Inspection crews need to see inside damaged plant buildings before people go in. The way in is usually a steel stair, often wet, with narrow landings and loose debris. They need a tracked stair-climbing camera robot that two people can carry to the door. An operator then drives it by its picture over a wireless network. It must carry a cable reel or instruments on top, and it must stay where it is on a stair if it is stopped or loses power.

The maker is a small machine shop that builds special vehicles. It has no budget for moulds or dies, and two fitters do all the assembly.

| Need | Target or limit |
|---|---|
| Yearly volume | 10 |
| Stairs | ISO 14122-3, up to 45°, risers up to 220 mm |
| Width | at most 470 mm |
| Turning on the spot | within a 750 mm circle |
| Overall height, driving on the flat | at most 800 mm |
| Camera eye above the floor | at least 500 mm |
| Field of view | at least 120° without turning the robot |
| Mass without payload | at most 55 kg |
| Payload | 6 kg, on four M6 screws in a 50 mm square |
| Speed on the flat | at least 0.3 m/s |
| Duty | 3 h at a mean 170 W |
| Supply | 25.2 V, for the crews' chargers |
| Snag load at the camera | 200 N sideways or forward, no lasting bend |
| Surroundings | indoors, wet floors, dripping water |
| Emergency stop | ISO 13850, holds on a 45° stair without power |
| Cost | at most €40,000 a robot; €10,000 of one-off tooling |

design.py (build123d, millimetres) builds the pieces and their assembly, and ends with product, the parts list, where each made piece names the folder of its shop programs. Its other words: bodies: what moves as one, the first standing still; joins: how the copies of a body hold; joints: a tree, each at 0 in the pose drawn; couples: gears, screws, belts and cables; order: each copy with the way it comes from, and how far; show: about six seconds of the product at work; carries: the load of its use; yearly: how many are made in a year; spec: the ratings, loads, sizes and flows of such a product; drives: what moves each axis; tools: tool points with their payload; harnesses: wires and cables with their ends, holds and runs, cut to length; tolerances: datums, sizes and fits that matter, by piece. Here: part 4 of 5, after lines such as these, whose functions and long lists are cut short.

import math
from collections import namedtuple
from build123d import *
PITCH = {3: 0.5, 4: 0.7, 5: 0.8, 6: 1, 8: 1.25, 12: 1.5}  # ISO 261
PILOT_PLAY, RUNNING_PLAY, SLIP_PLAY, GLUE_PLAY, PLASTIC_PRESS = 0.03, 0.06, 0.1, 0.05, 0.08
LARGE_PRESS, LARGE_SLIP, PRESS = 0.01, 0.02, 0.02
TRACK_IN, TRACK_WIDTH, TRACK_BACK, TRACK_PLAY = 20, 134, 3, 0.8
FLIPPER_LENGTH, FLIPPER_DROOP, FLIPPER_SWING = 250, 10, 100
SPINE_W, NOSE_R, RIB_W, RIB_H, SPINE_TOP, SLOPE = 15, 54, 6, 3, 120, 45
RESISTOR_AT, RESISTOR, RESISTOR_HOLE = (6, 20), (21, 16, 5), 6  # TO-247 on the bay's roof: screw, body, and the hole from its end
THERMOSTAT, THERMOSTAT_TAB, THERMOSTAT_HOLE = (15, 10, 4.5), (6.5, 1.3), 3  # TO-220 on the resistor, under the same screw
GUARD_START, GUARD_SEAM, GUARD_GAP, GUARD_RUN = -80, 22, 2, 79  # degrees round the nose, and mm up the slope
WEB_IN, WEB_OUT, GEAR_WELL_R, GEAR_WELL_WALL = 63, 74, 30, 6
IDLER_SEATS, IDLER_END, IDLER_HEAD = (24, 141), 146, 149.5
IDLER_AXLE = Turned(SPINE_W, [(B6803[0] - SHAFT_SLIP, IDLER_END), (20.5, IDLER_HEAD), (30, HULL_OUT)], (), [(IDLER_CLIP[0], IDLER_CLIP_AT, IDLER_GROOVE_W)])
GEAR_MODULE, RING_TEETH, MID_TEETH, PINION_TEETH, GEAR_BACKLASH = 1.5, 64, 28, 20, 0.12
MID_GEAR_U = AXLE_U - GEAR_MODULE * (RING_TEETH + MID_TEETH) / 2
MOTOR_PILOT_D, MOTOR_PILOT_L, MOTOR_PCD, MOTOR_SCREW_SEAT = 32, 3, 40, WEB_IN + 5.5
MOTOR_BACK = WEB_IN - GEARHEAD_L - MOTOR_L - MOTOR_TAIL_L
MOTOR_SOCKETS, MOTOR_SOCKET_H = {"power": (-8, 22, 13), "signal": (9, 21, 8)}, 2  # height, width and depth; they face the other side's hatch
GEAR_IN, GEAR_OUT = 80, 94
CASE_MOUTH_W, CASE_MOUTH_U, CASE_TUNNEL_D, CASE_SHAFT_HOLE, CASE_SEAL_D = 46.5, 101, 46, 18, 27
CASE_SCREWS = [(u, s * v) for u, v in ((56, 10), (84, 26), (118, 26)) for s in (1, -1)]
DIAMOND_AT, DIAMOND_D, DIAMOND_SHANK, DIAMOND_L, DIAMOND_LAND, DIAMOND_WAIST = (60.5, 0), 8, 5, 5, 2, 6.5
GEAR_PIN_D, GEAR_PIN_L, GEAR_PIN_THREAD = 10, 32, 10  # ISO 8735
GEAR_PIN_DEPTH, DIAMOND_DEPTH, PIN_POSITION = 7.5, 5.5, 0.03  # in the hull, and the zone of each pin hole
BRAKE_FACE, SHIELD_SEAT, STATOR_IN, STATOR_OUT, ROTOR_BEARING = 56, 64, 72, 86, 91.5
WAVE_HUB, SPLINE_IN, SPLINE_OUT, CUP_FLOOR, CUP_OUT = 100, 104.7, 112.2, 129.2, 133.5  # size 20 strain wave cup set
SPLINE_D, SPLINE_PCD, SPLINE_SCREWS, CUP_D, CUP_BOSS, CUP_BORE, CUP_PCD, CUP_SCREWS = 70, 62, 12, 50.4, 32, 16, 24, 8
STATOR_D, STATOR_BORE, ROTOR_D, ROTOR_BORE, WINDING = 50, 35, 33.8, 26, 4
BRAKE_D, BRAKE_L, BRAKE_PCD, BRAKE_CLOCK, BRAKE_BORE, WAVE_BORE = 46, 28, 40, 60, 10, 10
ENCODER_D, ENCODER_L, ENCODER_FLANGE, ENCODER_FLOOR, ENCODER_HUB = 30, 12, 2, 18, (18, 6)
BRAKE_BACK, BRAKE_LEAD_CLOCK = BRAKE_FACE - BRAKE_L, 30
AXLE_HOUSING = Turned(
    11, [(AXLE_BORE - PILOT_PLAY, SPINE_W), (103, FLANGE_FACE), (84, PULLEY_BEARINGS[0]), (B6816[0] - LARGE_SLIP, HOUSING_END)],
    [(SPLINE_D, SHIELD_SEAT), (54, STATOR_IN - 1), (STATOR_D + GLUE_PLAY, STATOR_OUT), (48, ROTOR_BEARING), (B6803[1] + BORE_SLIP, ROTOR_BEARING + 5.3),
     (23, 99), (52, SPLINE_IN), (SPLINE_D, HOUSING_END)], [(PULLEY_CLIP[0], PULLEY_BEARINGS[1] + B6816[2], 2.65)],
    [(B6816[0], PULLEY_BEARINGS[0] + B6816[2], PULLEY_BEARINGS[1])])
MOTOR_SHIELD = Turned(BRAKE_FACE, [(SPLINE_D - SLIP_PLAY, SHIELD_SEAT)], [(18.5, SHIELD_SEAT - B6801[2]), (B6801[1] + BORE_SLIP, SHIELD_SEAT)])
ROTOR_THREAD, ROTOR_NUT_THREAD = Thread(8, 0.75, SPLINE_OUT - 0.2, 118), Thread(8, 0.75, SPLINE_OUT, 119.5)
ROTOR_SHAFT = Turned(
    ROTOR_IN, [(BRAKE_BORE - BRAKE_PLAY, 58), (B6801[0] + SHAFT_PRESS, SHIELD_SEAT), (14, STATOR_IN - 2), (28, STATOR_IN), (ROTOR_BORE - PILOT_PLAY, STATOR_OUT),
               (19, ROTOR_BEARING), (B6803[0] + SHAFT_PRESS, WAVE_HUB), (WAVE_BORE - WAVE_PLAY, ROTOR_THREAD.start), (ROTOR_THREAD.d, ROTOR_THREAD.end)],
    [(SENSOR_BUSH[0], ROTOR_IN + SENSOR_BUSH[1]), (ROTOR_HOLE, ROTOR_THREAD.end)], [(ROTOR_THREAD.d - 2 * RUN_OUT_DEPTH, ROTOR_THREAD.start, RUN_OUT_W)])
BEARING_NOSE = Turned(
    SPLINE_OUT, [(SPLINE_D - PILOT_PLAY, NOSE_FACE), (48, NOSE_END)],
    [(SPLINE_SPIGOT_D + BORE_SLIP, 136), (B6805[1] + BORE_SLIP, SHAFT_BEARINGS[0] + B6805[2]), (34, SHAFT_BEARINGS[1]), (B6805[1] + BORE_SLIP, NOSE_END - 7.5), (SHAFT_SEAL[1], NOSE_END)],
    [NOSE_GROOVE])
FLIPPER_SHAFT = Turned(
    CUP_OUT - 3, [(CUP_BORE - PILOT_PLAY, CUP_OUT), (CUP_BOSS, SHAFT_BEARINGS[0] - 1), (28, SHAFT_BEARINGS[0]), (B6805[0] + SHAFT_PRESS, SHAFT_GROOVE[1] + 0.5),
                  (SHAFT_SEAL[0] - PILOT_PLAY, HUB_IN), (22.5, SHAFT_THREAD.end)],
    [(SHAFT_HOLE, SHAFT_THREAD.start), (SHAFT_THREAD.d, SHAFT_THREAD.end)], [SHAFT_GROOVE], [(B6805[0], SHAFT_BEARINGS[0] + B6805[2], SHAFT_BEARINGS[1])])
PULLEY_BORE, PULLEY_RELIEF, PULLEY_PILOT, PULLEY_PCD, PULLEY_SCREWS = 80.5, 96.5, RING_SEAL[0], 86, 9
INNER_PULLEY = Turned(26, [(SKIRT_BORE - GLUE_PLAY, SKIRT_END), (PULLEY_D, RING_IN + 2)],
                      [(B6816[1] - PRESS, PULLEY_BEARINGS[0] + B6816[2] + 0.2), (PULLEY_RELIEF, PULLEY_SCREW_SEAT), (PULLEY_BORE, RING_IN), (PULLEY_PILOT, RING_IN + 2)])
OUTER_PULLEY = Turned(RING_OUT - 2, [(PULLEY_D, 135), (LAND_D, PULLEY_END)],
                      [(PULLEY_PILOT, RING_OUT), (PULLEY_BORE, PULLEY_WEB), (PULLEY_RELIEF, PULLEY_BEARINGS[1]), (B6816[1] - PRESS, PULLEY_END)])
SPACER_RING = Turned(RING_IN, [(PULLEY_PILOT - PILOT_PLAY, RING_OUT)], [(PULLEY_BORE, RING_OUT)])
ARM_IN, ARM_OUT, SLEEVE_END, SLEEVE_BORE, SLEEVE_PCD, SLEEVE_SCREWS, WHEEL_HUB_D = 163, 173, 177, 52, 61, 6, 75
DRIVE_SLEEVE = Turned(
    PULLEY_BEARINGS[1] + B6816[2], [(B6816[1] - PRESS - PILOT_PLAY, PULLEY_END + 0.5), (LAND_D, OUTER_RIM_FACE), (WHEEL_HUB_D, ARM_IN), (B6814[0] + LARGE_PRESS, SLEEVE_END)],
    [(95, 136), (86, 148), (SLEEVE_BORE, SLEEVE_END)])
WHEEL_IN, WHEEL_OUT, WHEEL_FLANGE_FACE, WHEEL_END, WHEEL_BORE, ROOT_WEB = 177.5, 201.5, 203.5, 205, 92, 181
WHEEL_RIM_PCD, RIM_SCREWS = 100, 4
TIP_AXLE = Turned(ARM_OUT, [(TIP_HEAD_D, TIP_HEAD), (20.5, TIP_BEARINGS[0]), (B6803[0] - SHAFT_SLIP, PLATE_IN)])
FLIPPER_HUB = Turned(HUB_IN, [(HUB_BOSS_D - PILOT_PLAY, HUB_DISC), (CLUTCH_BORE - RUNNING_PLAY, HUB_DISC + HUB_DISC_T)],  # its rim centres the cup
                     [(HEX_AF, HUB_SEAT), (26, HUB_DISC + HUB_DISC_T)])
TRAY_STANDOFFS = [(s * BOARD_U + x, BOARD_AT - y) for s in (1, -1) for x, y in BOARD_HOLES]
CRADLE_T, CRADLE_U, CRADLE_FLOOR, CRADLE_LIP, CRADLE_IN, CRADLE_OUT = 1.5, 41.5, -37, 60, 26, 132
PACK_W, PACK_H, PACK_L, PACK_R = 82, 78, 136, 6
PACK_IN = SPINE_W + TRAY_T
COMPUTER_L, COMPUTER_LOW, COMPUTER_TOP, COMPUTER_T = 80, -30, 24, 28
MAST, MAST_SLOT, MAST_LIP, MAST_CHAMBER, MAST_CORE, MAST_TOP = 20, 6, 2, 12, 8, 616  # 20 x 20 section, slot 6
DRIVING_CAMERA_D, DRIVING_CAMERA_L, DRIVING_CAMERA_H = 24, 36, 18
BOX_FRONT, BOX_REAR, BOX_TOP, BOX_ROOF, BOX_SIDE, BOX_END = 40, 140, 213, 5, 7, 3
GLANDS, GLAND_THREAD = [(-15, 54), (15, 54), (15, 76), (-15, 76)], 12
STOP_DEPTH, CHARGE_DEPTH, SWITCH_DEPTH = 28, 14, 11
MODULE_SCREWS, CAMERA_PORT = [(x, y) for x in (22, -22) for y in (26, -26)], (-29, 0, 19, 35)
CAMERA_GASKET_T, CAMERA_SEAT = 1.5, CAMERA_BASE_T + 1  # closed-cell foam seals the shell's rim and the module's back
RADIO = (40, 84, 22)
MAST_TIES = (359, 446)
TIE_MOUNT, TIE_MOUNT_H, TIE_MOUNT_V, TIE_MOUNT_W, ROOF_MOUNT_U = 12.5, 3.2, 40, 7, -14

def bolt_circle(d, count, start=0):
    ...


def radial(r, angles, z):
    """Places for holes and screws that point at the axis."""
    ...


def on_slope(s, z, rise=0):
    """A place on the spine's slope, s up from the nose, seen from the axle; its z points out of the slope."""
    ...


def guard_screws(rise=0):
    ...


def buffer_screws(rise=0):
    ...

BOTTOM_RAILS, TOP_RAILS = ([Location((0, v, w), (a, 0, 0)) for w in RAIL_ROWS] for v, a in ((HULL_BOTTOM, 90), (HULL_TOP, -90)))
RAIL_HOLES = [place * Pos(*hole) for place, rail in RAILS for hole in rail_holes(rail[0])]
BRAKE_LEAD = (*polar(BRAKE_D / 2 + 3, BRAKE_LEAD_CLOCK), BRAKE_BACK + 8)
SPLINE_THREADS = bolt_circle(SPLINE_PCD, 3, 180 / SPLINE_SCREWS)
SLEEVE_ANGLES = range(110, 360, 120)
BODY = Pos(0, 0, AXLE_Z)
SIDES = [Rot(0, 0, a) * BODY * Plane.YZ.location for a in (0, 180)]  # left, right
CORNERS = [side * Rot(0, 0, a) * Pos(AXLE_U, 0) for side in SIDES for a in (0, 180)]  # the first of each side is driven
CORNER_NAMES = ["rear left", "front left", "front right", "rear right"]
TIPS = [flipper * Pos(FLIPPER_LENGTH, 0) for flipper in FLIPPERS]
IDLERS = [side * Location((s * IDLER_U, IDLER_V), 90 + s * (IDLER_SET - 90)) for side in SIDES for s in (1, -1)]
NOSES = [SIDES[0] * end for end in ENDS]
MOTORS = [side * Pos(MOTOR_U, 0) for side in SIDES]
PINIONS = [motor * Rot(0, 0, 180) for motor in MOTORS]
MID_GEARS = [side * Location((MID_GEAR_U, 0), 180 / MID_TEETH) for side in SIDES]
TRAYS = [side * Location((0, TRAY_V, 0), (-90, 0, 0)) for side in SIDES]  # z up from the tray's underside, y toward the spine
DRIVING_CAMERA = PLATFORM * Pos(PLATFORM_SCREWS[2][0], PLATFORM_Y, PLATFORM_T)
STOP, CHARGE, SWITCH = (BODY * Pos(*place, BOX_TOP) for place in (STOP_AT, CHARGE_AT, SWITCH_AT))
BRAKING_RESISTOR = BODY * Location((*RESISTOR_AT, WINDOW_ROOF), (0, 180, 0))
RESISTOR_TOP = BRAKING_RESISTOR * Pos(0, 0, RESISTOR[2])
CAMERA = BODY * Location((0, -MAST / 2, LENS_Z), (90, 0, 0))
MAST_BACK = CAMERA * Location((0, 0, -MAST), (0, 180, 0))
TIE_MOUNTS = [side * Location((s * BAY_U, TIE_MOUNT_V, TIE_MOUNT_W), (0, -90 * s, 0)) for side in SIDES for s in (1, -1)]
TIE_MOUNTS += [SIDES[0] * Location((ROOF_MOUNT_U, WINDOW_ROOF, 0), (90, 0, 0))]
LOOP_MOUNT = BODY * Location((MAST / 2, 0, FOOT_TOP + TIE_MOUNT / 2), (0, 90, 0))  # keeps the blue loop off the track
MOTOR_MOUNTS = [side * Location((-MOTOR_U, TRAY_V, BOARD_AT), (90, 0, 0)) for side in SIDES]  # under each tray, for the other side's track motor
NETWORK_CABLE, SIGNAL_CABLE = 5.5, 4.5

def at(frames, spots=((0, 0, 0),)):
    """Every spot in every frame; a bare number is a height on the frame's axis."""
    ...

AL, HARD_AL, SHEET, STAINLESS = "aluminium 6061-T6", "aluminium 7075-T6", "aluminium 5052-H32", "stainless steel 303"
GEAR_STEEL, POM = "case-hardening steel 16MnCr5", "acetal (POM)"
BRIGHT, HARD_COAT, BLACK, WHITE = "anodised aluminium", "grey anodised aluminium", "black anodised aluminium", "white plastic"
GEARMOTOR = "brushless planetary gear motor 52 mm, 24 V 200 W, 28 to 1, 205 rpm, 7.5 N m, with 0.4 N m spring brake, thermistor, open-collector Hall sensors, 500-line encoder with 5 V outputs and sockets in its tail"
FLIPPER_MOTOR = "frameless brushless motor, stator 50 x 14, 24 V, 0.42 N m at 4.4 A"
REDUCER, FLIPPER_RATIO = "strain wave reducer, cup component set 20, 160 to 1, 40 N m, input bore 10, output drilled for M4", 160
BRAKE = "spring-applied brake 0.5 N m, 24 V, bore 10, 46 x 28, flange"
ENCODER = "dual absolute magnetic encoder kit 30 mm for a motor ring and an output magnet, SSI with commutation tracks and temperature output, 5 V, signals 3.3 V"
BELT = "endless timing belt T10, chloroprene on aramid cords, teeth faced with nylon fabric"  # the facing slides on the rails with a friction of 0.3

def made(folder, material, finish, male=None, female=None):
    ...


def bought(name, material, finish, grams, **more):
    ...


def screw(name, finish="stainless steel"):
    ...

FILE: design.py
def tapped_holes(d, points, z, depth, pitch=None):
    return [{"male": False, "d": d, "pitch": pitch or PITCH[d], "from": [x, y, z], "to": [x, y, z + depth]} for x, y in points]


def stud(d, pitch, start, end):
    return [{"male": True, "d": d, "pitch": pitch, "from": [0, 0, start], "to": [0, 0, end]}]


def sealing_screw(d, length, thread, grams):
    # For holes that lead into a dry room. The O-ring in the groove under its head is not drawn
    return bought(f"self-sealing cap screw M{d} x {length}, A2", "stainless steel", "stainless steel", grams, threads=stud(d, PITCH[d], thread - length, -length))


def nth(k, *names):
    """The copies that belong to corner or side k; (name, count) where it has several."""
    sets = [(n, 1) if isinstance(n, str) else n for n in names]
    return [f"{name}-{k * count + i + 1}" for name, count in sets for i in range(count)]


def rings(k, name):
    return nth(k, name + " inner ring", name + " outer ring")


def spot(frame, x=0, y=0, z=0):
    return [round(v, 3) for v in (frame * Pos(x, y, z)).position]


def way(frame, x=0, y=0, z=0):
    return [round(v, 5) for v in (frame * Pos(x, y, z)).position - frame.position]


def put(copies, frame=None, travel=0):
    """A step of the assembly: the copies come along the frame's z, from below if the travel is negative."""
    return {"put": copies, "from": way(frame, z=math.copysign(1, travel)), "travel": abs(travel)} if travel else {"put": copies}


def each(copies, frames, travel):
    return [put([copy], frame, travel) for copy, frame in zip(copies, frames)]


def group(name, *steps):
    return {"group": name, "steps": list(steps)}


def close_fits(piece):
    """Bearing seats and pilots, which lie a few hundredths off a whole size, and the reducer's bore are held to IT6."""
    return [{"at": [d / 2, 0, last - 1.5], "size": band, "ra": 0.8} for steps, band in ((piece.outside, "js6"), (piece.inside, "JS6"))
            for d, last in steps if 0 < abs(d - round(d)) < 2 * PILOT_PLAY or d == SPLINE_D]


def hinge(name, carrier, frame, z, axis=(1, 0, 0), **more):
    return {"name": name, "type": "hinge", "on": carrier, "moves": name, "at": spot(frame, z=z), "axis": list(axis), **more}


SIDE_NAMES = ["left", "right"]
PULLEY_NAMES = ["left track", "front left pulley", "right track", "rear right pulley"]
WHEEL_SIDES = ["Pulley rim", ("Rim screw", RIM_SCREWS), "Pulley flange", ("Pulley flange screw", RIM_SCREWS)]
bodies, joints, couples, drives, joins, order = {"body": ["Spine-1"]}, [], [], [], [], []

# A flipper swings 100 degrees each way from flat; the controller ends its travel, and the brake holds it.
for k, (name, corner, pulley) in enumerate(zip(CORNER_NAMES, CORNERS, PULLEY_NAMES)):
    flipper, rotor, tip, idler = (f"{name} {part}" for part in ("flipper", "rotor", "tip pulley", "idler"))
    lifts = (1 if name.startswith("rear") else -1, 0, 0)
    bodies[pulley] = nth(k, "Inner pulley", "Outer pulley", ("Pulley screw, thread lock", PULLEY_SCREWS), ("Pulley bearing outer ring", 2), "Drive sleeve", ("Sleeve screw, thread lock", 3),
                         "Inner rim", "Outer rim", ("Outer rim screw, thread lock", 4),
                         "Arm bearing inner ring", "Root pulley", ("Root pulley screw, thread lock", 6), *WHEEL_SIDES)
    bodies[pulley] += nth(k // 2, "Spacer ring" if k % 2 else "Ring gear")
    bodies[flipper] = nth(k, "Flipper shaft", "Flexspline", "Clamp ring", ("Flexspline screw, thread lock", 8), ("Shaft bearing inner ring", 2), "Shaft circlip",
                          "Flipper hub", "Hub screw, thread lock", "Flipper plate", ("Plate screw, thread lock", 3), ("Flipper post", 3), "Flipper arm", ("Arm screw, thread lock", 3),
                          "Arm bearing outer ring", "Belt guide", "Tip axle", ("Tip bearing inner ring", 2), "Tip collar", "Tip inner screw, thread lock",
                          "Tip outer screw, thread lock", "Tip lock screw, thread lock", "Flipper belt",
                          "Clutch cup", ("Clutch spring", 2), "Pressure ring", ("Clutch lining", 2), ("Clutch screw, thread lock", 6), "Clutch cup O-ring",
                          "Clutch nut, thread lock", "Clutch nut O-ring", "Hub cap, thread lock", "Hub cap O-ring", "Hub screw O-ring", "Sensor tube", "Sensor magnet")
    bodies[rotor] = nth(k, "Rotor shaft", "Flipper motor rotor", "Rotor front bearing inner ring", "Rotor rear bearing inner ring", "Brake disc", "Brake key",
                        "Encoder hub", "Wave generator", "Wave generator key", "Rotor nut, thread lock", "Sensor tube bush")
    bodies[tip] = nth(k, "Tip pulley", ("Tip bearing outer ring", 2)) + nth(k + 4, *WHEEL_SIDES)
    bodies[idler] = nth(k, "Idler roller", ("Idler hub", 2), ("Idler bearing outer ring", 2))
    joints += [hinge(pulley, "body", corner, TRACK_IN + TRACK_WIDTH / 2),
               hinge(flipper, "body", corner, ARM_IN, lifts, range=[FLIPPER_DROOP - FLIPPER_SWING, FLIPPER_DROOP + FLIPPER_SWING]),
               hinge(rotor, "body", corner, STATOR_IN, lifts), hinge(tip, flipper, TIPS[k], (WHEEL_IN + WHEEL_OUT) / 2),
               hinge(idler, "body", IDLERS[k], sum(IDLER_SEATS) / 2)]
    track, driver, belt = PULLEY_NAMES[k - k % 2], nth(k - k % 2, "Inner pulley"), nth(k // 2, "Main track belt")[0]
    couples += [{"follows": pulley, "drive": track, "between": nth(k, "Inner pulley") + driver, "belt": belt}] * (k % 2)
    couples += [{"follows": rotor, "drive": flipper, "ratio": -FLIPPER_RATIO, "between": nth(k, "Wave generator", "Flexspline"), "unit": True},
                {"follows": idler, "drive": pulley, "between": nth(k, "Idler roller", "Outer pulley"), "belt": belt},
                {"follows": tip, "drive": pulley, "between": nth(k, "Tip pulley", "Root pulley"), "belt": nth(k, "Flipper belt")[0]}]
    drives.append({"joint": flipper, "by": nth(k, "Flipper motor stator", "Flipper motor rotor"), "rated": 35, "peak": 70, "speed": 30, "brake": True})
    for ring, seats in (("Rotor front bearing inner ring", ["Rotor shaft"]), ("Rotor rear bearing inner ring", ["Rotor shaft"]),
                        ("Shaft bearing inner ring", ["Flipper shaft"] * 2), ("Pulley bearing outer ring", ["Inner pulley", "Outer pulley"]),
                        ("Arm bearing inner ring", ["Drive sleeve"]), ("Tip bearing outer ring", ["Tip pulley"] * 2), ("Idler hub", ["Idler roller"] * 2)):
        joins += [[copy, *nth(k, seat), "press"] for copy, seat in zip(nth(k, (ring, len(seats))), seats)]
    joins += [[*nth(k, a, b), how] for a, b, how in (("Flipper motor stator", "Axle housing", "glue"), ("Flipper motor rotor", "Rotor shaft", "glue"),
                                                     ("Encoder hub", "Rotor shaft", "glue"), ("Shaft seal", "Bearing nose", "press"),
                                                     ("Inner rim", "Inner pulley", "glue"), ("Sensor tube bush", "Rotor shaft", "press"),
                                                     ("Sensor tube", "Hub cap, thread lock", "glue"), ("Sensor magnet", "Sensor tube", "glue"))]
    joins += [[*nth(n, "Idler bearing outer ring", "Idler hub"), "press"] for n in (2 * k, 2 * k + 1)]

for k, name in enumerate(SIDE_NAMES):
    track, gear, pinion = f"{name} track", f"{name} intermediate gear", f"{name} pinion"
    bodies[gear] = nth(k, "Intermediate gear", "Gear bush")
    bodies[pinion] = nth(k, "Track gearmotor shaft", "Pinion", "Pinion key", "Pinion washer", "Pinion screw, thread lock")
    joints += [hinge(gear, "body", MID_GEARS[k], (GEAR_IN + GEAR_OUT) / 2), hinge(pinion, "body", PINIONS[k], WEB_IN)]
    couples += [{"follows": gear, "drive": track, "ratio": -RING_TEETH / MID_TEETH, "between": nth(k, "Intermediate gear", "Ring gear")},
                {"follows": pinion, "drive": gear, "ratio": -MID_TEETH / PINION_TEETH, "between": nth(k, "Pinion", "Intermediate gear")}]
    drives.append({"joint": track, "by": nth(k, "Track gearmotor", "Track gearmotor shaft"), "rated": 20, "peak": 40, "speed": 384, "brake": True})
    joins += [[*nth(k, a, b), how] for a, b, how in (("Gear bush", "Intermediate gear", "press"), ("Gearmotor seal", "Hull", "press"), ("Battery top pad", "Battery", "glue"),
                                                     ("Battery end pad", "Battery", "glue"), ("Battery pull loop", "Battery", "glue"),
                                                     ("Gear case wear strip", "Gear case", "glue"), ("Warning plate", "Side cover", "glue"))]
    joins += [[copy, *nth(k, "Gear case"), "press"] for copy in nth(k, "Gear pin", "Gear case dowel", ("Ring gear seal", 2))]
    joins += [[standoff, *nth(k, "Electronics tray"), "press"] for standoff in nth(k, ("Board standoff", len(TRAY_STANDOFFS)))]
    joins += [[nut, *nth(k, "Battery cradle"), "press"] for nut in nth(k, ("Cradle nut", 4))]
    joins += [[pin, "Spine-1", "press"] for pin in nth(k, "Hull dowel", "Idler pin")]
joins += [[mount, "Spine-1", "glue"] for mount in nth(0, ("Tie mount", len(TIE_MOUNTS)))] + [["Tie mount-6", "Mast-1", "glue"]]
joins += [["Tie mount-7", "Electronics tray-1", "glue"], ["Tie mount-8", "Electronics tray-2", "glue"], ["Microphone membrane-1", "Camera shell-1", "glue"]]
joins += [["Riser-1", "Spine-1", "glue"], ["Deck-1", "Riser-1", "glue"], ["Switch box-1", "Deck-1", "glue"]]
joins += [["Camera window-1", "Camera bezel-1", "glue"], ["Camera bezel-1", "Camera shell-1", "glue"], ["Lamp lens-1", "Camera shell-1", "glue"]]

# The spine, with its pins and guards
order += [put(["Spine-1"]), put(nth(0, ("Hull dowel", 2), ("Idler pin", 2)), SIDES[0], 60)]
for k, nose in enumerate(NOSES):
    order += [put(nth(k, ("Nose guard", 2)), nose * radial(0, [(GUARD_START + GUARD_SEAM) / 2], 0)[0], 40),
              put(nth(k, ("Slope guard", 2), "Buffer block"), nose * on_slope(0, 0), 40),
              *each(nth(k, ("Guard screw", 8), ("Buffer screw", 4)), at([nose], guard_screws() + buffer_screws()), 25)]
order += [*each(nth(0, ("Tie mount", len(TIE_MOUNTS))), TIE_MOUNTS, 20), put(["Braking resistor-1"], BRAKING_RESISTOR, 20),
          put(["Resistor thermostat-1"], BRAKING_RESISTOR, 20), put(["Resistor screw, thread lock-1"], BRAKING_RESISTOR, 25),
          put(["Computer-1"], SIDES[0], 50), put(nth(0, ("Computer screw", 2)), SIDES[0], 25)]

# Four flipper drives, built on the bench and bolted to the spine. Each gear is meshed on its open nose, the wave generator last, and is seen to
# engage evenly. It slides onto the rotor while that still turns freely; then the brake goes on, and holds the rotor for its nut.
for k, (name, c) in enumerate(zip(CORNER_NAMES, CORNERS)):
    order += [
        group(f"{name} rotor set", put(nth(k, "Rotor shaft")), put(nth(k, "Flipper motor rotor"), c, 50), put(rings(k, "Rotor front bearing"), c, 35),
              put(rings(k, "Rotor rear bearing"), c, -55), put(nth(k, "Sensor tube bush"), c, -15), put(nth(k, "Brake key", "Wave generator key"), c * Rot(0, 90, 0), 25)),
        group(f"{name} output set", put(nth(k, "Flipper shaft")), put(rings(2 * k, "Shaft bearing"), c, 65), put(nth(k, "Flexspline"), c, -20), put(nth(k, "Clamp ring"), c, -40),
              put(nth(k, ("Flexspline screw, thread lock", 8)), c, -45)),
        group(f"{name} nose set", put(nth(k, "Bearing nose")), put([f"@{name} output set"], c, -110),
              put(rings(2 * k + 1, "Shaft bearing"), c, 50), put(nth(k, "Shaft circlip"), c, 45), put(nth(k, "Shaft seal"), c, 40),
              put(nth(k, "Nose O-ring"), c, -30), put(nth(k, "Circular spline"), c, -20), put(nth(k, ("Circular spline screw", 3)), c, 85),
              put(nth(k, "Wave generator"), c, -20)),
        group(f"{name} drive", put(nth(k, "Axle housing")), put(nth(k, "Flipper motor stator"), c, -90), put([f"@{name} rotor set"], c, -115),
              put(nth(k, "Motor shield"), c, -65), put(nth(k, ("Shield screw", 3)), c, -70), put([f"@{name} nose set"], c, 50),
              put(nth(k, ("Reducer screw", 12)), c, 115), put(nth(k, "Brake body", "Brake disc"), c, -55),
              put(nth(k, "Encoder hub"), c, -25), put(nth(k, "Encoder body"), c, -25), put(nth(k, ("Brake screw", 3)), c, -60),
              put(nth(k, "Rotor nut, thread lock"), c, 100)),
        put(nth(k, "Housing O-ring"), c, 20), put([f"@{name} drive"], c, 30), put(nth(k, ("Housing screw, thread lock", 6)), c, 210)]

# Trays with their boards, wired while the sides are still open
for k, (name, side, tray) in enumerate(zip(SIDE_NAMES, SIDES, TRAYS)):
    order += [
        group(f"{name} cradle", put(nth(k, "Battery cradle")), put(nth(k, ("Cradle nut", 4)), tray, -90)),
        group(f"{name} tray", put(nth(k, "Electronics tray")), put(nth(k, ("Board standoff", len(TRAY_STANDOFFS))), tray, -30), put([f"@{name} cradle"], tray, -30),
              put(nth(k, ("Cradle screw", 4)), tray, 20), put(["Motor driver board-3", "Power board-1"] if k else nth(0, ("Motor driver board", 2)), tray, 20),
              put(nth(k, ("Board screw", len(TRAY_STANDOFFS))), tray, 40), put([f"Tie mount-{7 + k}"], tray, -20)),
        put([f"@{name} tray"], side, 200), put(nth(k, ("Tray screw, thread lock", 2)), side, 160)]

# Deck and switch box
order += [
    put(["Riser-1"], BODY, 20), put(nth(0, ("Blanking screw", 2)), CAMERA, 20), put(["Deck-1"], BODY, 20), put(nth(0, ("Deck screw", 2)), BODY, 85),
    group("switch box", put(["Switch box-1"]), put(["Charge socket-1"], CHARGE, 25), put(["Charge socket nut-1"], CHARGE, -15),
          *each(nth(0, ("Network cable gland", 2), ("Signal cable gland", 2), "Vent"), [BODY] * 5, 30),
          put(["Emergency stop button-1"], STOP, 40), put(["Stop button nut-1"], STOP, -30), put(["Main switch-1"], BODY, -50),
          put(["Main switch nut-1"], BODY, 25)),
    put(["@switch box"], BODY, 40), put(nth(0, ("Switch box screw", 4)), BODY, 60)]

# Hulls with their gearmotors and rails
for k, (name, side) in enumerate(zip(SIDE_NAMES, SIDES)):
    rails = at([side], BOTTOM_RAILS + TOP_RAILS)
    order += [
        group(f"{name} hull", put(nth(k, "Hull")), put(nth(k, "Track gearmotor", "Track gearmotor shaft"), side, -100),
              put(nth(k, ("Gearmotor screw", 4)), side, 110), put(nth(k, "Gearmotor seal"), side, 95),
              {"put": nth(k, "Pinion key"), "path": [way(PINIONS[k], x=4), way(side, z=85)]},
              *each(nth(k, ("Bottom rail", 2), ("Slide rail", 2)), rails, 20), *each(nth(k, ("Rail screw, thread lock", 8)), at([side], RAIL_HOLES), 25),
              put(nth(k, "Hull seal"), side, -120)),
        put([f"@{name} hull"], side, 310), put(nth(k, ("Hull bolt", 4)), side, 165)]

# Main pulleys, each driven one with its gear case, slide onto the housings by hand
for k, (name, c) in enumerate(zip(CORNER_NAMES, CORNERS)):
    s = k // 2
    middle = [put(nth(s, "Spacer ring"))] if k % 2 else [
        put(nth(s, "Gear case")), put(nth(s, "Gear case wear strip"), c, 30),
        put(nth(s, "Gear case dowel", "Gear case O-ring") + nth(k, "Ring gear seal"), c, -20), put(nth(s, "Ring gear"), c, 40),
        put(nth(k + 1, "Ring gear seal"), c, 20), {"put": [f"@{name} gear set"], "path": [way(c, x=CASE_MOUTH_U - MID_GEAR_U), way(c, z=30)]},
        put(nth(s, "Gear pin"), c, 40)]
    order += [group(f"{name} gear set", put(nth(s, "Intermediate gear")), put(nth(s, "Gear bush"), c, 25))] * (1 - k % 2)
    order += [
        group(f"{name} main pulley", *middle, put(nth(k, "Inner pulley"), c, -20), put(nth(k, "Outer pulley"), c, 20),
              put(nth(k, ("Pulley screw, thread lock", PULLEY_SCREWS)), c, -105), put(rings(2 * k, "Pulley bearing"), c, -20), put(rings(2 * k + 1, "Pulley bearing"), c, 40),
              put(nth(k, "Inner rim"), c, -20)),
        put([f"@{name} main pulley"], c, 200), put(nth(k, "Pulley circlip"), c, 90)]

# Pinions, grease and lids; sleeves, main belts, outer rims and idlers; last the batteries and their covers
for k, (name, side) in enumerate(zip(SIDE_NAMES, SIDES)):
    order += [put(nth(k, "Pinion"), side, 85), put(nth(k, "Pinion washer"), side, 75), put(nth(k, "Pinion screw, thread lock"), side, 85),
              put(nth(k, "Gear case gasket"), side, 65), put(nth(k, "Gear case lid"), side, 65), put(nth(k, ("Gear case screw, thread lock", len(CASE_SCREWS))), side, 100)]
    for n in (2 * k, 2 * k + 1):
        order += [put(nth(n, "Drive sleeve"), side, 90), *each(nth(n, ("Sleeve screw, thread lock", 3)), at([CORNERS[n]], radial(0, SLEEVE_ANGLES, 0)), 12)]
    order += [put(nth(k, "Main track belt"), side, 200)]
    for n, bracket in ((2 * k, "Idler bracket"), (2 * k + 1, "Mirrored idler bracket")):
        order += [put(nth(n, "Outer rim"), side, 60), put(nth(n, ("Outer rim screw, thread lock", 4)), side, 65),
                  group(f"{CORNER_NAMES[n]} idler set", put(nth(n, "Idler roller")), put(nth(2 * n, "Idler hub"), side, -15), put(nth(2 * n + 1, "Idler hub"), side, 15),
                        put(rings(2 * n, "Idler bearing"), side, -15), put(rings(2 * n + 1, "Idler bearing"), side, 15),
                        put(nth(n, "Idler axle"), side, 145), put(nth(n, "Idler circlip"), side, -10),
                        put(nth(k, bracket), side, 15), put(nth(n, "Idler pivot screw, thread lock", "Idler lock screw, thread lock"), side, 20)),
                  put([f"@{CORNER_NAMES[n]} idler set"], side, 150), put(nth(n, ("Bracket screw, thread lock", 2)), side, 30)]
    order += [
        group(f"{name} battery set", put(nth(k, "Battery")), put(nth(k, "Battery top pad", "Battery pull loop"), TRAYS[k], 20), put(nth(k, "Battery end pad"), side, 20)),
        put([f"@{name} battery set"], side, 150), put(nth(k, "Cover seal"), side, 20), put(nth(k, "Side cover"), side, 60), put(nth(k, ("Cover screw", 6)), side, 30),
        put(nth(k, "Warning plate"), side, 20)]

# Flippers. Each clutch is run in and set with a torque wrench before its plate goes on; last, each encoder is zeroed with its flipper flat.
for k, (name, c) in enumerate(zip(CORNER_NAMES, CORNERS)):
    order += [
        group(f"{name} arm", put(nth(k, "Flipper arm")), put(nth(k, ("Flipper post", 3), "Tip axle"), c, 20),
              put(nth(k, ("Arm screw, thread lock", 3), "Tip inner screw, thread lock", "Tip lock screw, thread lock"), c, -30)),
        put(rings(k, "Arm bearing"), c, 55), put([f"@{name} arm"], c, 55),
        group(f"{name} root wheel", put(nth(k, "Root pulley")), put(nth(k, "Pulley rim"), c, -20), put(nth(k, ("Rim screw", 4)), c, -25)),
        put([f"@{name} root wheel"], c, 45), put(nth(k, ("Root pulley screw, thread lock", 6)), c, 45),
        group(f"{name} tip wheel", put(nth(k, "Tip pulley")), put(nth(k + 4, "Pulley rim"), c, -20), put(nth(k + 4, ("Rim screw", 4)), c, -25),
              put(rings(2 * k, "Tip bearing"), c, -20), put(rings(2 * k + 1, "Tip bearing"), c, 20)),
        put([f"@{name} tip wheel"], c, 40), put(nth(k, "Tip collar"), c, 40), put(nth(k, "Flipper belt"), c, 35),
        put(nth(k, "Belt guide", "Pulley flange") + nth(k + 4, "Pulley flange"), c, 40),
        put(nth(k, ("Pulley flange screw", 4)) + nth(k + 4, ("Pulley flange screw", 4)), c, 20),
        group(f"{name} clutch nut", put(nth(k, "Clutch nut, thread lock")), put(nth(k, "Clutch nut O-ring"), c, -10)),
        group(f"{name} plate", put(nth(k, "Clutch cup")), put([f"@{name} clutch nut"], c, -15), *each(nth(k, ("Clutch spring", 2)), [c] * 2, 20),
              put(nth(k, "Pressure ring"), c, 20), put(nth(2 * k, "Clutch lining"), c, 20), put(nth(k, "Flipper hub"), c, 30),
              put(nth(2 * k + 1, "Clutch lining") + nth(k, "Clutch cup O-ring"), c, 15), put(nth(k, "Flipper plate"), c, 15),
              put(nth(k, ("Clutch screw, thread lock", 6)), c, 20)),
        put([f"@{name} plate"], c, 30), put(nth(k, ("Plate screw, thread lock", 3), "Tip outer screw, thread lock", "Hub screw, thread lock", "Hub cap O-ring"), c, 25),
        group(f"{name} cap", put(nth(k, "Hub cap, thread lock")), put(nth(k, "Hub screw O-ring"), c, -15), put(nth(k, "Sensor tube"), c, -20),
              put(nth(k, "Sensor magnet"), c, -15)),
        put([f"@{name} cap"], c, 200)]

# Sensor platform, mast and camera
order += [
    group("platform", put(["Platform-1"]), put(nth(0, ("Sensor board post", 4)), BODY, 15), put(nth(0, ("Post screw", 4)), BODY, -15)),
    put(["@platform"], BODY, 30), put(["Driving camera-1"], BODY, 40), put(nth(0, ("Platform screw", 4)), BODY, 45),
    put(["Sensor board-1"], BODY, 30), put(nth(1, ("Post screw", 4)), BODY, 25),
    group("camera hood", put(["Camera bezel-1"]), put(["Camera window-1"], CAMERA, -40), put(["Camera shell-1"], CAMERA, -20), put(["Lamp lens-1"], CAMERA, 40),
          put(["Microphone membrane-1"], CAMERA, -30)),
    group("camera", put(["Camera base-1"]), put(["Camera gasket-1"], CAMERA, 20), put(["Camera module-1"], CAMERA, 20), put(nth(0, ("Camera module screw", 4)), CAMERA, 70),
          put(["@camera hood"], CAMERA, 70), put(nth(0, ("Camera shell screw", 4)), CAMERA, -25)),
    group("mast", put(["Mast foot-1"]), put(["Mast-1"], CAMERA, 60), put(["Mast core screw, thread lock-1"], BODY, -30), put(nth(0, ("Mast screw, thread lock", 2)), CAMERA, 70)),
    put(["@mast"], BODY, 70), put(nth(0, ("Mast foot screw", 4)), BODY, 135), put(["Tie mount-6"], LOOP_MOUNT, 15),
    put(["@camera"], CAMERA, 30), put(["Radio-1"], MAST_BACK, 30), put(nth(0, ("Camera screw", 2)), MAST_BACK, 60)]

# ---------------------------------------------------------------- wiring
# VBAT: 25.2 V from two packs, each through a 30 A fuse and an ideal diode, so that neither can feed the other; each pack's voltage is read.
# One pack may carry all 24 A; its AWG12 silicone leads bear 38.
# The charge socket feeds each pack through 3 A and a diode of its own; a pack's protection board reads its thermistor and ends the charge.
# V_LOGIC: VBAT through 3 A and the main switch, to the computer and its PoE radio (0.6 A) and the watchdog.
# V_SENSOR: V_LOGIC through a 0.5 A resettable fuse, to the sensor board (0.2 A).
# V_RUN: VBAT through 3 A, the stop button and the watchdog's transistor (2 A). It alone feeds the relay coils, the drivers' logic and the six
# brakes (0.26 A and a 0.5 A resettable fuse each): without it the bridges are dead and the brakes hold, whatever the motors generate.
# VM_TRACKS: VBAT through 30 A and a 40 A relay. VM_FLIPPERS: through 15 A and a 16 A relay. Both are first precharged from V_RUN.
# Above 31 V a chopper turns what the motors give back into heat in the braking resistor on the spine (200 W for a flight of stairs).
# It takes 6.6 A through an 8 A fuse. The watchdog reads the chopper's output and opens the relays if that stays on; at 120 C the
# resistor's thermostat cuts V_RUN by itself.
# +5V: 1 A on each driver for its encoders, and 1 A on the sensor board for the mast camera. The driving camera lives on USB.
# Drivers 1 and 2 run the rear and the front flippers (3.3 A, 6.6 peak), driver 3 the tracks (7.5 A, 15 peak, two contacts a phase).
# Each channel also releases its brake and reads its encoder and temperature.
# One CAN bus runs from the computer through drivers 3, 2 and 1 to the power board, a second to the sensor board; all ends have 120 ohms.
DRIVERS, POWER_BOARD = nth(0, ("Motor driver board", 3)), "Power board-1"
CHANNELS = {"A": ("J2", "J4"), "B": ("J3", "J5")}
PHASES = [("U", "red"), ("V", "black"), ("W", "white")]
ENCODER_LINES = [("HALL1", "yellow"), ("HALL2", "brown"), ("HALL3", "grey"), ("ENC1", "green"), ("ENC2", "blue"), ("TEMP", "violet")]
UPWARD, REARWARD, LEFTWARD = [0, 0, 1], [0, 1, 0], [1, 0, 0]


def led(*points, frame=BODY):
    return [spot(frame, *p) for p in points]


def plug(board, ref, **more):
    return {"board": board, "ref": ref, **more}


def end(copy, by, frame, place, out, row, **more):
    return {"on": copy, "by": by, "at": spot(frame, *place), "out": way(frame, *out), "row": way(frame, *row), **more}


def port(by, y, **more):
    return end("Computer-1", by, BODY, (SPINE_W - COMPUTER_T / 2, y, COMPUTER_TOP), UPWARD, LEFTWARD, **more)


def tie(k, bundle):
    mount = [*TIE_MOUNTS, LOOP_MOUNT, *MOTOR_MOUNTS][k]
    return {"tie": f"Tie mount-{k + 1}", "at": spot(mount, z=TIE_MOUNT_H + bundle / 2), "along": way(mount, y=1)}


def gland(k):
    return {"by": nth(0, ("Network cable gland", 2), ("Signal cable gland", 2))[k], "at": spot(BODY, *GLANDS[k], BOX_TOP + 7), "along": UPWARD}


def lead(name, after, a, b, length, points, wires, cover="twisted"):
    return {"name": name, "after": after, "ends": {"a": a, "b": b}, "runs": [{"via": ["a", length, *led(*points), "b"], "cover": cover}], "wires": wires}


def brake_wires(channel, unit, pins=(1, 2)):
    return [[f"{net}_{channel}", f"a.{own}", f"{unit}.{pin}", "AWG26 PTFE orange", 0.26] for net, own, pin in zip(("BRAKE_FEED", "BRAKE"), (4, 8), pins)]


def encoder_wires(channel, socket, unit):
    lines = [("+5V", "red"), ("GND", "black")] + [(f"{net}_{channel}", colour) for net, colour in ENCODER_LINES]
    return [[net, f"{socket}.{pin}", f"{unit}.{pin}", f"AWG28 PTFE {colour}", 0.07] for pin, (net, colour) in enumerate(lines, 1)]


harnesses, INWARD, LABELLED = [], (0, 0, -1), {"keyed": "by length and a numbered sleeve"}
for k, (channel, cuts, to_power, to_sensor) in enumerate((
        ("B", (100, 65), [(6, 100, 54), (12, 86, 72), (22, 78, 90), (36, 77, 90)], [(12, 100, 54), (22, 88, 70)]),
        ("A", (130, 110), [(-6, 100, 54), (16, 70, 78), (24, 45, 92), (38, 36, 90)], [(-2, 98, 52), (17, 72, 58), (20, 42, 70)]),
        ("B", (135, 115), [(-6, -100, 55), (10, -70, 84), (24, -42, 92), (38, -32, 90)], [(-2, -98, 53), (14, -70, 66), (22, -40, 72)]),
        ("A", (100, 65), [(6, -100, 54), (12, -86, 72), (22, -77, 90), (36, -75, 90)], [(12, -100, 54), (22, -86, 70)]))):
    n = (0, 3, 2, 1)[k]
    c, board = CORNERS[n], DRIVERS[k // 2]
    stator, brake, encoder = nth(n, "Flipper motor stator", "Brake body", "Encoder body")
    harnesses.append({
        "name": f"{CORNER_NAMES[n].capitalize()} flipper", "after": stator,
        "ends": {**{name: plug(board, ref, after="@left tray", fitted_in_place=True, **LABELLED) for name, ref in zip(("a", "sense"), CHANNELS[channel])},
                 "motor": end(stator, "lead", c, (STATOR_D / 2 - 3.5, 0, STATOR_IN - WINDING), INWARD, (0, 1, 0), pitch=1.8),
                 "brake": end(brake, "lead", c * Rot(0, 0, BRAKE_LEAD_CLOCK), (BRAKE_D / 2 + 4, 0, BRAKE_LEAD[2]), INWARD, (0, 1, 0), pitch=1.5, after=brake),
                 "encoder": end(encoder, "lead", c, (0, -10, BRAKE_BACK - ENCODER_L), INWARD, (0, 1, 0), pitch=0.9, after=encoder)},
        "holds": {"fork": {"at": spot(c, -22, 0, 5.5), "along": way(c, x=-1)}, "tie": tie(n, 4.6) | {"after": "@left tray"}},
        "runs": [["motor", 115, *led((28, 0, 56), (29, 0, 28), (18, 0, 7), frame=c), "fork"], ["brake", 75, *led((22, 13, 20), (8, 8, 7), frame=c), "fork"],
                 {"via": ["encoder", 31, "fork"], "cover": "twisted"},
                 {"via": ["fork", 80, spot(TIE_MOUNTS[n], 0, -32, -6), "tie"], "cover": "braid"},
                 {"via": ["tie", cuts[0], *led(*to_power), "a"], "cover": "twisted"}, {"via": ["tie", cuts[1], *led(*to_sensor), "sense"], "cover": "twisted"}],
        "wires": [[f"{phase}_{channel}", f"a.{pin}", f"motor.{pin}", f"AWG20 PTFE {colour}", 3.3] for pin, (phase, colour) in enumerate(PHASES, 1)]
        + brake_wires(channel, "brake") + encoder_wires(channel, "sense", "encoder")})

# Each track motor's tail reaches under the other side's tray, where its two plugs go in through the hatch.
for k, (channel, cuts, to_power, to_sensor) in enumerate((
        ("A", (165, 150), [(-36, -30, 92), (-18, -8, 76), (-16, 40, 56), (-12, 72, 46)], [(-24, -26, 72), (-18, 0, 54), (-14, 45, 48), (-10, 68, 38)]),
        ("B", (115, 90), [(-34, -79, 92), (-14, -79, 84), (-2, -80, 52)], [(-22, -76, 72), (-6, -70, 58), (4, -74, 40)]))):
    motor, across = f"Track gearmotor-{k + 1}", MOTOR_MOUNTS[1 - k]
    sockets = {name: end(motor, by, MOTORS[k], (0, MOTOR_SOCKETS[name][0], MOTOR_BACK - MOTOR_SOCKET_H), INWARD, (1, 0, 0), after="Hull bolt-8")
               for name, by in (("power", "Mini-Fit 2x4"), ("signal", "JST PH 8"))}
    harnesses.append({
        "name": f"{SIDE_NAMES[k].capitalize()} track", "after": "@right tray",
        "ends": {**{name: plug(DRIVERS[2], ref, **LABELLED) for name, ref in zip(("a", "sense"), CHANNELS[channel])}, **sockets},
        "holds": {"fork": {"at": spot(across, 0, -50, 8), "along": way(across, y=1)}, "tie": tie(7 - k, 6)},
        "runs": [{"via": ["a", cuts[0], *led(*to_power), "fork"], "cover": "braid"}, {"via": ["sense", cuts[1], *led(*to_sensor), "fork"], "cover": "twisted"},
                 {"via": ["fork", 51, "tie"], "cover": "braid"},
                 {"via": ["tie", 130, *led((0, 33, -131), (0, 12, -147), (0, -7, -133), frame=MOTORS[k]), "power"], "cover": "twisted"},
                 {"via": ["tie", 83, *led((0, 31, -117), (0, 19, -126), (0, 10, -117), frame=MOTORS[k]), "signal"], "cover": "twisted"}],
        "wires": [[f"{phase}_{channel}", f"a.{pin + row}", f"power.{pin + row}", f"AWG18 PTFE {colour}", 3.75] for pin, (phase, colour) in enumerate(PHASES, 1) for row in (0, 4)]
        + brake_wires(channel, "power", (4, 8)) + encoder_wires(channel, "sense", "signal")})


def supply_pair(net, amps, size="AWG16"):
    return [[net, "a.2", "b.2", f"{size} silicone red", amps], ["GND", "a.1", "b.1", f"{size} silicone black", amps]]


CAN_WIRES = [[net, f"a.{pin}", f"b.{pin}", f"AWG26 PTFE {colour}", 0.05] for pin, (net, colour) in enumerate((("CAN_H", "yellow"), ("CAN_L", "green"), ("GND", "black")), 1)]
CHAIN_WIRES = CAN_WIRES[:2] + [["GND", "a.3", "b.3", "AWG22 PTFE black", 0.5], ["V_RUN", "a.4", "b.4", "AWG22 PTFE red", 1.2]]
PACK_SOCKETS = [end(f"Battery-{k + 1}", "XT60", side, (0, CRADLE_FLOOR + PACK_H, PACK_IN + PACK_L - 12), (0, 1, 0), (1, 0, 0), after=f"@{SIDE_NAMES[k]} battery set")
                for k, side in enumerate(SIDES)]
harnesses += [
    {"name": "Left battery", "after": "@right tray", "ends": {"a": plug(POWER_BOARD, "J2", **LABELLED), "b": PACK_SOCKETS[0]}, "holds": {"tie": tie(4, 7.8)},
     "runs": [["a", 130, *led((-88, 9, 98), (-50, -6, 94)), "tie", 165, *led((60, -8, 90), (128, 0, 80)), "b"]], "wires": supply_pair("PACK_LEFT", 24, "AWG12")},
    lead("Right battery", "@right tray", plug(POWER_BOARD, "J1", **LABELLED), PACK_SOCKETS[1], 85, [(-122, 10, 97), (-138, 2, 90)], supply_pair("PACK_RIGHT", 24, "AWG12")),
    lead("Track feed", "@right tray", plug(POWER_BOARD, "J3", **LABELLED), plug(DRIVERS[2], "J1"), 140, [(-48, 28, 95), (-52, 0, 80), (-46, -42, 96)],
         supply_pair("VM_TRACKS>VM", 15, "AWG12")),
    lead("Front flipper feed", "@right tray", plug(POWER_BOARD, "J4", **LABELLED), plug(DRIVERS[1], "J1"), 195,
         [(-34, 66, 94), (-20, 34, 84), (0, -12, 80), (20, -42, 84), (30, -52, 94)], supply_pair("VM_FLIPPERS>VM", 3)),
    lead("Rear flipper feed", "@right tray", plug(POWER_BOARD, "J5", **LABELLED), plug(DRIVERS[0], "J1"), 120, [(-32, 84, 88), (0, 86, 82), (26, 66, 95)],
         supply_pair("VM_FLIPPERS>VM", 3)),
    lead("Braking resistor", "@right tray", plug(POWER_BOARD, "J10"),
         end("Braking resistor-1", "solder", BRAKING_RESISTOR, (RESISTOR[0] - RESISTOR_HOLE, 0, RESISTOR[2] / 2), (1, 0, 0), (0, 1, 0), pitch=10.2), 75,
         [(-39, 56, 84), (-33, 36, 98)], [["DUMP_FEED", "a.1", "b.1", "AWG18 PTFE red", 6.6], ["DUMP", "a.2", "b.2", "AWG18 PTFE blue", 6.6]]),
    lead("Thermostat", "@right tray", plug(POWER_BOARD, "J11"),
         end("Resistor thermostat-1", "solder", RESISTOR_TOP, (THERMOSTAT[0] - THERMOSTAT_HOLE, 0, THERMOSTAT[2] / 2), (1, 0, 0), (0, 1, 0), pitch=5.1), 65,
         [(-28, 44, 78), (-22, 24, 90)], [["THERMOSTAT", "a.1", "b.1", "AWG26 PTFE white", 0.01], ["RUN_LOW", "a.2", "b.2", "AWG26 PTFE grey", 0.01]]),
    lead("Computer feed", "@right tray", plug(POWER_BOARD, "J8", **LABELLED), port("JST XH 4", -19), 90, [(-25, 12, 74), (-10, -12, 58)],
         [["V_LOGIC", "a.1", "b.1", "AWG22 red", 0.6], ["GND", "a.2", "b.2", "AWG22 black", 0.6],
          ["AUX_H", "a.3", "b.3", "AWG26 PTFE yellow", 0.05], ["AUX_L", "a.4", "b.4", "AWG26 PTFE green", 0.05]]),
    lead("CAN 1", "@left tray", port("JST PH 3", -32), plug(DRIVERS[2], "J6", after="@right tray", **LABELLED), 80, [(-4, -36, 56), (-20, -46, 76)], CAN_WIRES),
    lead("CAN 2", "@right tray", plug(DRIVERS[2], "J7", **LABELLED), plug(DRIVERS[1], "J6", **LABELLED), 80, [(-18, -62, 78), (18, -60, 78)], CHAIN_WIRES),
    lead("CAN 3", "@right tray", plug(DRIVERS[1], "J7", **LABELLED), plug(DRIVERS[0], "J6", **LABELLED), 125, [(29, -38, 80), (29, 0, 74), (29, 40, 80)], CHAIN_WIRES),
    lead("CAN 4", "@right tray", plug(DRIVERS[0], "J7", **LABELLED), plug(POWER_BOARD, "J9", **LABELLED), 90, [(20, 62, 76), (0, 60, 68), (-20, 46, 76)], CHAIN_WIRES),
    {"name": "Switch box", "after": "Main switch nut-1",
     "ends": {"a": plug(POWER_BOARD, "J6", after="@switch box"), "charge": end("Charge socket-1", "solder", CHARGE, (0, 0, -CHARGE_DEPTH), INWARD, (1, 0, 0), pitch=4.4),
              "stop": end("Emergency stop button-1", "solder", STOP, (0, 0, -STOP_DEPTH), INWARD, (1, 0, 0), pitch=6),
              "switch": end("Main switch-1", "solder", SWITCH, (0, 0, -BOX_ROOF - SWITCH_DEPTH), INWARD, (0, 1, 0), pitch=4.7)},
     "holds": {"fork": {"at": spot(BODY, 0, 84, 138), "along": [0, -0.7, -0.7]}},
     "runs": [["charge", 95, *led((-16, 114, 187), (-11, 96, 186), (-5, 91, 173), (-5, 91, 148)), "fork"], ["stop", 57, *led((0, 99, 173), (0, 99, 148)), "fork"],
              ["switch", 95, *led((17, 114, 187), (11, 96, 186), (5, 91, 173), (5, 91, 148)), "fork"],
              {"via": ["fork", 100, *led((0, 64, 118), (-6, 62, 92), (-24, 62, 78)), "a"], "cover": "braid"}],
     "wires": [[net, f"a.{pin}", to, f"AWG22 PTFE {colour}", amps] for pin, (net, to, colour, amps) in enumerate((
         ("CHARGE", "charge.1", "red", 2.5), ("GND", "charge.2", "black", 2.5), ("SWITCH_IN", "switch.1", "brown", 1), ("V_LOGIC", "switch.2", "orange", 1),
         ("STOP_IN", "stop.1", "yellow", 2), ("STOP_OUT", "stop.2", "violet", 2)), 1)]},
    {"name": "Sensor bus", "after": "@switch box", "holds": {"gland": gland(2), "tie": tie(5, SIGNAL_CABLE) | {"after": "Tie mount-6"}},
     "ends": {"a": plug(POWER_BOARD, "J7", fitted_in_place=True, **LABELLED), "b": plug("Sensor board-1", "J1", after="Sensor board-1")},
     "runs": [["a", 175, *led((-16, 80, 88), (4, 76, 110), (8, 76, 150), (8, 76, 175)), "gland", 100, *led((15, 58, 249), (15, 28, 241)), "tie", 148,
               *led((30, -24, 233), (62, -36, 228), (79, -60, 222), (66, -85, 211)), "b"]],
     "cables": [{"kind": "4x0.22 twisted pair cable blue", "d": SIGNAL_CABLE, "from": "a", "to": "b", "cores": [
         [net, str(pin), str(pin), colour, 0.2] for pin, (net, colour) in enumerate((("V_SENSOR", "red"), ("GND", "black"), ("AUX_H>CAN_H", "yellow"), ("AUX_L>CAN_L", "green")), 1)]}]},
    {"name": "Driving camera", "after": "@switch box", "holds": {"gland": gland(3)},
     "ends": {"a": port("JST PH 4", -6, fitted_in_place=True),
              "b": end("Driving camera-1", "M8 4", DRIVING_CAMERA, (0, DRIVING_CAMERA_L / 2, DRIVING_CAMERA_H), REARWARD, LEFTWARD, after="Sensor board-1")},
     "runs": [["a", 250, *led((-4, 0, 54), (-10, 30, 68), (-8, 62, 82), (-5, 74, 112), (-8, 76, 150), (-8, 76, 175)), "gland", 155,
               *led((-20, 58, 254), (-29, 30, 233), (-32, 2, 207)), "b"]],
     "cables": [{"kind": "USB cable blue", "d": SIGNAL_CABLE, "from": "a", "to": "b", "amps": 0.2}]},
    {"name": "Mast", "after": "@switch box",
     "ends": {"net1": port("RJ45", 31, fitted_in_place=True, **LABELLED), "net2": port("RJ45", 12, fitted_in_place=True, **LABELLED),
              "supply": plug("Sensor board-1", "J2", after="Camera screw-2"),
              "video": end("Camera module-1", "M12 8", CAMERA, (CAMERA_PORT[0], 8, CAMERA_SEAT), INWARD, (0, 1, 0), after="Camera screw-2"),
              "jack": end("Camera module-1", "M8 3", CAMERA, (CAMERA_PORT[0], -10, CAMERA_SEAT), INWARD, (0, 1, 0), after="Camera screw-2"),
              "radio": end("Radio-1", "M12 8", MAST_BACK, (0, 33, RADIO[2]), (0, 0, 1), (1, 0, 0), exit=[0, 0, -1], after="Camera screw-2")},
     "holds": {"gland1": gland(0), "gland2": gland(1),
               **{name: {"tie": "Mast-1", "at": spot(BODY, 0, MAST / 2 + 5.2, z), "along": UPWARD, "after": "Camera screw-2"} for name, z in zip(("low", "high"), MAST_TIES)}},
     "runs": [["net1", 185, *led((-4, 49, 105), (-8, 52, 150), (-8, 52, 175)), "gland1", 152, *led((-16, 42, 280), (-14, 22, 325)), "low", MAST_TIES[1] - MAST_TIES[0], "high"],
              ["net2", 195, *led((6, 28, 78), (5, 49, 105), (8, 52, 150), (8, 52, 175)), "gland2", 152, *led((18, 42, 280), (14, 22, 325)), "low"],
              ["supply", 170, *led((-5, -48, 237), (8, -24, 270), (15, -8, 300), (13, 10, 330)), "low"],
              ["high", 210, *led((-14, 10, 474), (-52, 2, 494), (-73, 22, 518), (-54, 52, 530)), "video"],
              ["high", 105, *led((-10, 24, 472), (-27, 38, 498)), "jack"], ["high", 130, "radio"]],
     "cables": [{"kind": "Cat6 blue", "d": NETWORK_CABLE, "from": "net1", "to": "video", "amps": 0.05},
                {"kind": "Cat6 blue", "d": NETWORK_CABLE, "from": "net2", "to": "radio", "amps": 0.2},
                {"kind": "2x0.2 cable black", "d": 3, "from": "supply", "to": "jack", "cores": [["+5V", "1", "1", "red", 0.72], ["GND", "2", "2", "black", 0.72]]}]}]

FITTED = {"Axle housing": AXLE_HOUSING, "Bearing nose": BEARING_NOSE, "Motor shield": MOTOR_SHIELD, "Rotor shaft": ROTOR_SHAFT, "Flipper shaft": FLIPPER_SHAFT,
          "Inner pulley": INNER_PULLEY, "Outer pulley": OUTER_PULLEY, "Spacer ring": SPACER_RING, "Drive sleeve": DRIVE_SLEEVE, "Idler axle": IDLER_AXLE,
          "Tip axle": TIP_AXLE, "Flipper hub": FLIPPER_HUB}


def pin_holes(w, gear_pin, diamond_pin):
    """Hull and gear case meet on the web; the two pin holes of each are reamed in one clamping."""
    holes = [[u + d / 2, v, w] for (u, v), d in (((MID_GEAR_U, 0), gear_pin), (DIAMOND_AT, diamond_pin))]
    return {"general": "ISO 2768-mK", "datums": [[CASE_MOUTH_U, 0, WEB_OUT], holes[0]], "features": [{"at": hole, "size": "H7", "position": PIN_POSITION} for hole in holes]}


tolerances = {name: {"general": "ISO 2768-mK", "features": close_fits(piece)} for name, piece in FITTED.items()}
tolerances |= {"Hull": pin_holes(WEB_OUT - 3, GEAR_PIN_D + PILOT_PLAY, DIAMOND_D + PILOT_PLAY), "Gear case": pin_holes(WEB_OUT + 3, GEAR_PIN_D - PRESS, DIAMOND_SHANK - PRESS)}
FRONT, REAR = ([f"{name} flipper" for name in CORNER_NAMES if name.startswith(end)] for end in ("front", "rear"))

product = {
    "name": "Tracked stair-climbing camera robot",
    "yearly": 10,
    "pieces": {
        "Spine": made("spine", AL, BRIGHT),
        "Nose guard": made("nose_guard", SHEET, BRIGHT),
        "Slope guard": made("slope_guard", SHEET, BRIGHT),
        "Guard screw": screw("ISO7380 M3x8"),
        "Buffer block": made("buffer_block", AL, BRIGHT),
        "Buffer screw": screw("ISO4762 M3x12"),
        "Hull dowel": {"bought": "ISO2338 5x40"},
        "Idler pin": {"bought": "ISO2338 6x50"},
        "Hull": made("hull", AL, BRIGHT),
        "Hull seal": bought("O-ring 220 x 2, EPDM", "rubber", "black rubber", 3),
        "Hull bolt": screw("ISO4762 M6x130"),
        "Side cover": made("side_cover", AL, BRIGHT),
        "Cover seal": bought("O-ring 215 x 2, EPDM", "rubber", "black rubber", 3),
        "Cover screw": screw("ISO10642 M4x12"),
        "Warning plate": bought("self-adhesive printed warning plate 160 x 80 x 1, black on yellow: ROBOT CAN FALL - KEEP OFF THE STAIR AND AWAY FROM BELOW IT", "aluminium", "#f0c814 paint", 35),
        "Bottom rail": made("bottom_rail", POM, "black plastic"),
        "Slide rail": made("slide_rail", POM, "black plastic"),
        "Rail screw, thread lock": screw("ISO7380 M4x10"),
        "Idler axle": made("idler_axle", HARD_AL, BRIGHT),
        "Idler roller": made("idler_roller", POM, WHITE),
        "Idler hub": made("idler_hub", POM, WHITE),
        "Idler bearing inner ring": {"bought": "BEARING 6803"},
        "Idler bearing outer ring": {"bought": "BEARING 6803"},
        "Idler circlip": bought("shaft circlip DIN 471 17 x 1", "stainless spring steel 301", "stainless steel", 0.8, flexible=True),
        "Idler bracket": made("idler_bracket", AL, BRIGHT),
        "Mirrored idler bracket": made("mirrored_idler_bracket", AL, BRIGHT),
        "Bracket screw, thread lock": screw("ISO10642 M4x12"),
        "Idler pivot screw, thread lock": screw("ISO10642 M5x12"),
        "Idler lock screw, thread lock": screw("ISO7380 M5x8"),
        "Main track belt": bought(f"{BELT}, 1160 x 134, two rows of 29 lugs, 3 mm back, a faced lane of 29 mm without teeth", "rubber", "black rubber", 1320),
        "Track gearmotor": bought(GEARMOTOR, "steel", "black paint", 1400, threads=tapped_holes(5, bolt_circle(MOTOR_PCD, 4, 45), WEB_IN, -10)),
        "Track gearmotor shaft": bought(GEARMOTOR, "hardened steel", "bright steel", 62, threads=tapped_holes(4, [(0, 0)], GEAR_OUT - 0.5, -11)),
        "Gearmotor screw": sealing_screw(5, 14, 14, 3.7),
        "Gearmotor seal": bought("rotary shaft seal 15 x 24 x 5, type AS, nbr", "rubber", "black rubber", 3),
        "Pinion": made("pinion", GEAR_STEEL, "nickel"),
        "Pinion key": bought("round-ended key 4 x 4 x 12, DIN 6885", "steel C45", "bright steel", 1.4),
        "Pinion washer": bought("large washer 4.3 x 16 x 1.5, A2", "stainless steel", "stainless steel", 2.2),
        "Pinion screw, thread lock": screw("ISO7380 M4x10"),
        "Intermediate gear": made("intermediate_gear", GEAR_STEEL, "nickel"),
        "Gear bush": bought("sintered bronze bush 10 x 14 x 20, oil filled; bore sized to 10.03 to 10.05 after pressing", "sintered bronze", "bronze", 10),
        "Gear pin": bought("hardened and ground dowel pin 10 m6 x 32 with M6 pulling thread, ISO 8735", "stainless steel 420", "ground steel", 17, threads=tapped_holes(6, [(0, 0)], 0, -GEAR_PIN_THREAD)),
        "Gear case": made("gear_case", AL, BRIGHT),
        "Gear case dowel": bought("diamond locating pin, head 8 g6 x 5, shank 5 m6 x 5, hardened", "stainless steel 420", "ground steel", 2),
        "Gear case O-ring": {"bought": "ORING 25x2"},
        "Ring gear seal": bought("slim rotary shaft seal 92 x 100 x 4, with dust lip, nbr", "rubber", "black rubber", 9),
        "Gear case gasket": made("gear_case_gasket", "rubber NBR", "black rubber"),
        "Gear case lid": made("gear_case_lid", AL, BRIGHT),
        "Gear case wear strip": made("wear_strip", "stainless steel 304", "stainless steel"),
        "Gear case screw, thread lock": screw("ISO4762 M3x35"),
        "Axle housing": made("axle_housing", HARD_AL, BRIGHT),
        "Housing O-ring": {"bought": "ORING 80x2"},
        "Housing screw, thread lock": screw("ISO4762 M5x16"),
        "Flipper motor stator": bought(FLIPPER_MOTOR, "laminated silicon steel and copper", "copper", 114),
        "Flipper motor rotor": bought(FLIPPER_MOTOR, "steel ring with neodymium magnets", "nickel", 42),
        "Rotor shaft": made("rotor_shaft", STAINLESS, "stainless steel", male=ROTOR_THREAD),
        "Rotor front bearing inner ring": {"bought": "BEARING 6803"},
        "Rotor front bearing outer ring": {"bought": "BEARING 6803"},
        "Rotor rear bearing inner ring": {"bought": "BEARING 6801"},
        "Rotor rear bearing outer ring": {"bought": "BEARING 6801"},
        "Motor shield": made("motor_shield", AL, BRIGHT),
        "Shield screw": screw("ISO4762 M3x14"),
        "Brake body": bought(BRAKE, "mild steel S235", "zinc steel", 210),
        "Brake disc": bought(BRAKE, "steel hub, aluminium disc with linings", "black linings", 13),
        "Brake key": bought("round-ended key 2 x 2 x 8, DIN 6885", "steel C45", "bright steel", 0.25),
        "Brake screw": screw("ISO4762 M3x35"),
        "Encoder body": bought(ENCODER, "aluminium", "black anodised aluminium", 22),
        "Encoder hub": bought(ENCODER, "steel with a ring magnet", "nickel", 6),
        "Circular spline": bought(REDUCER, "cast iron", "grey steel", 130, threads=tapped_holes(3, SPLINE_THREADS, SPLINE_OUT, SPLINE_IN - SPLINE_OUT)),
        "Flexspline": bought(REDUCER, "alloy steel", "bright steel", 56),
        "Wave generator": bought(REDUCER, "bearing steel", "bright steel", 84),
        "Wave generator key": bought("round-ended key 2 x 2 x 8, DIN 6885", "steel C45", "bright steel", 0.25),
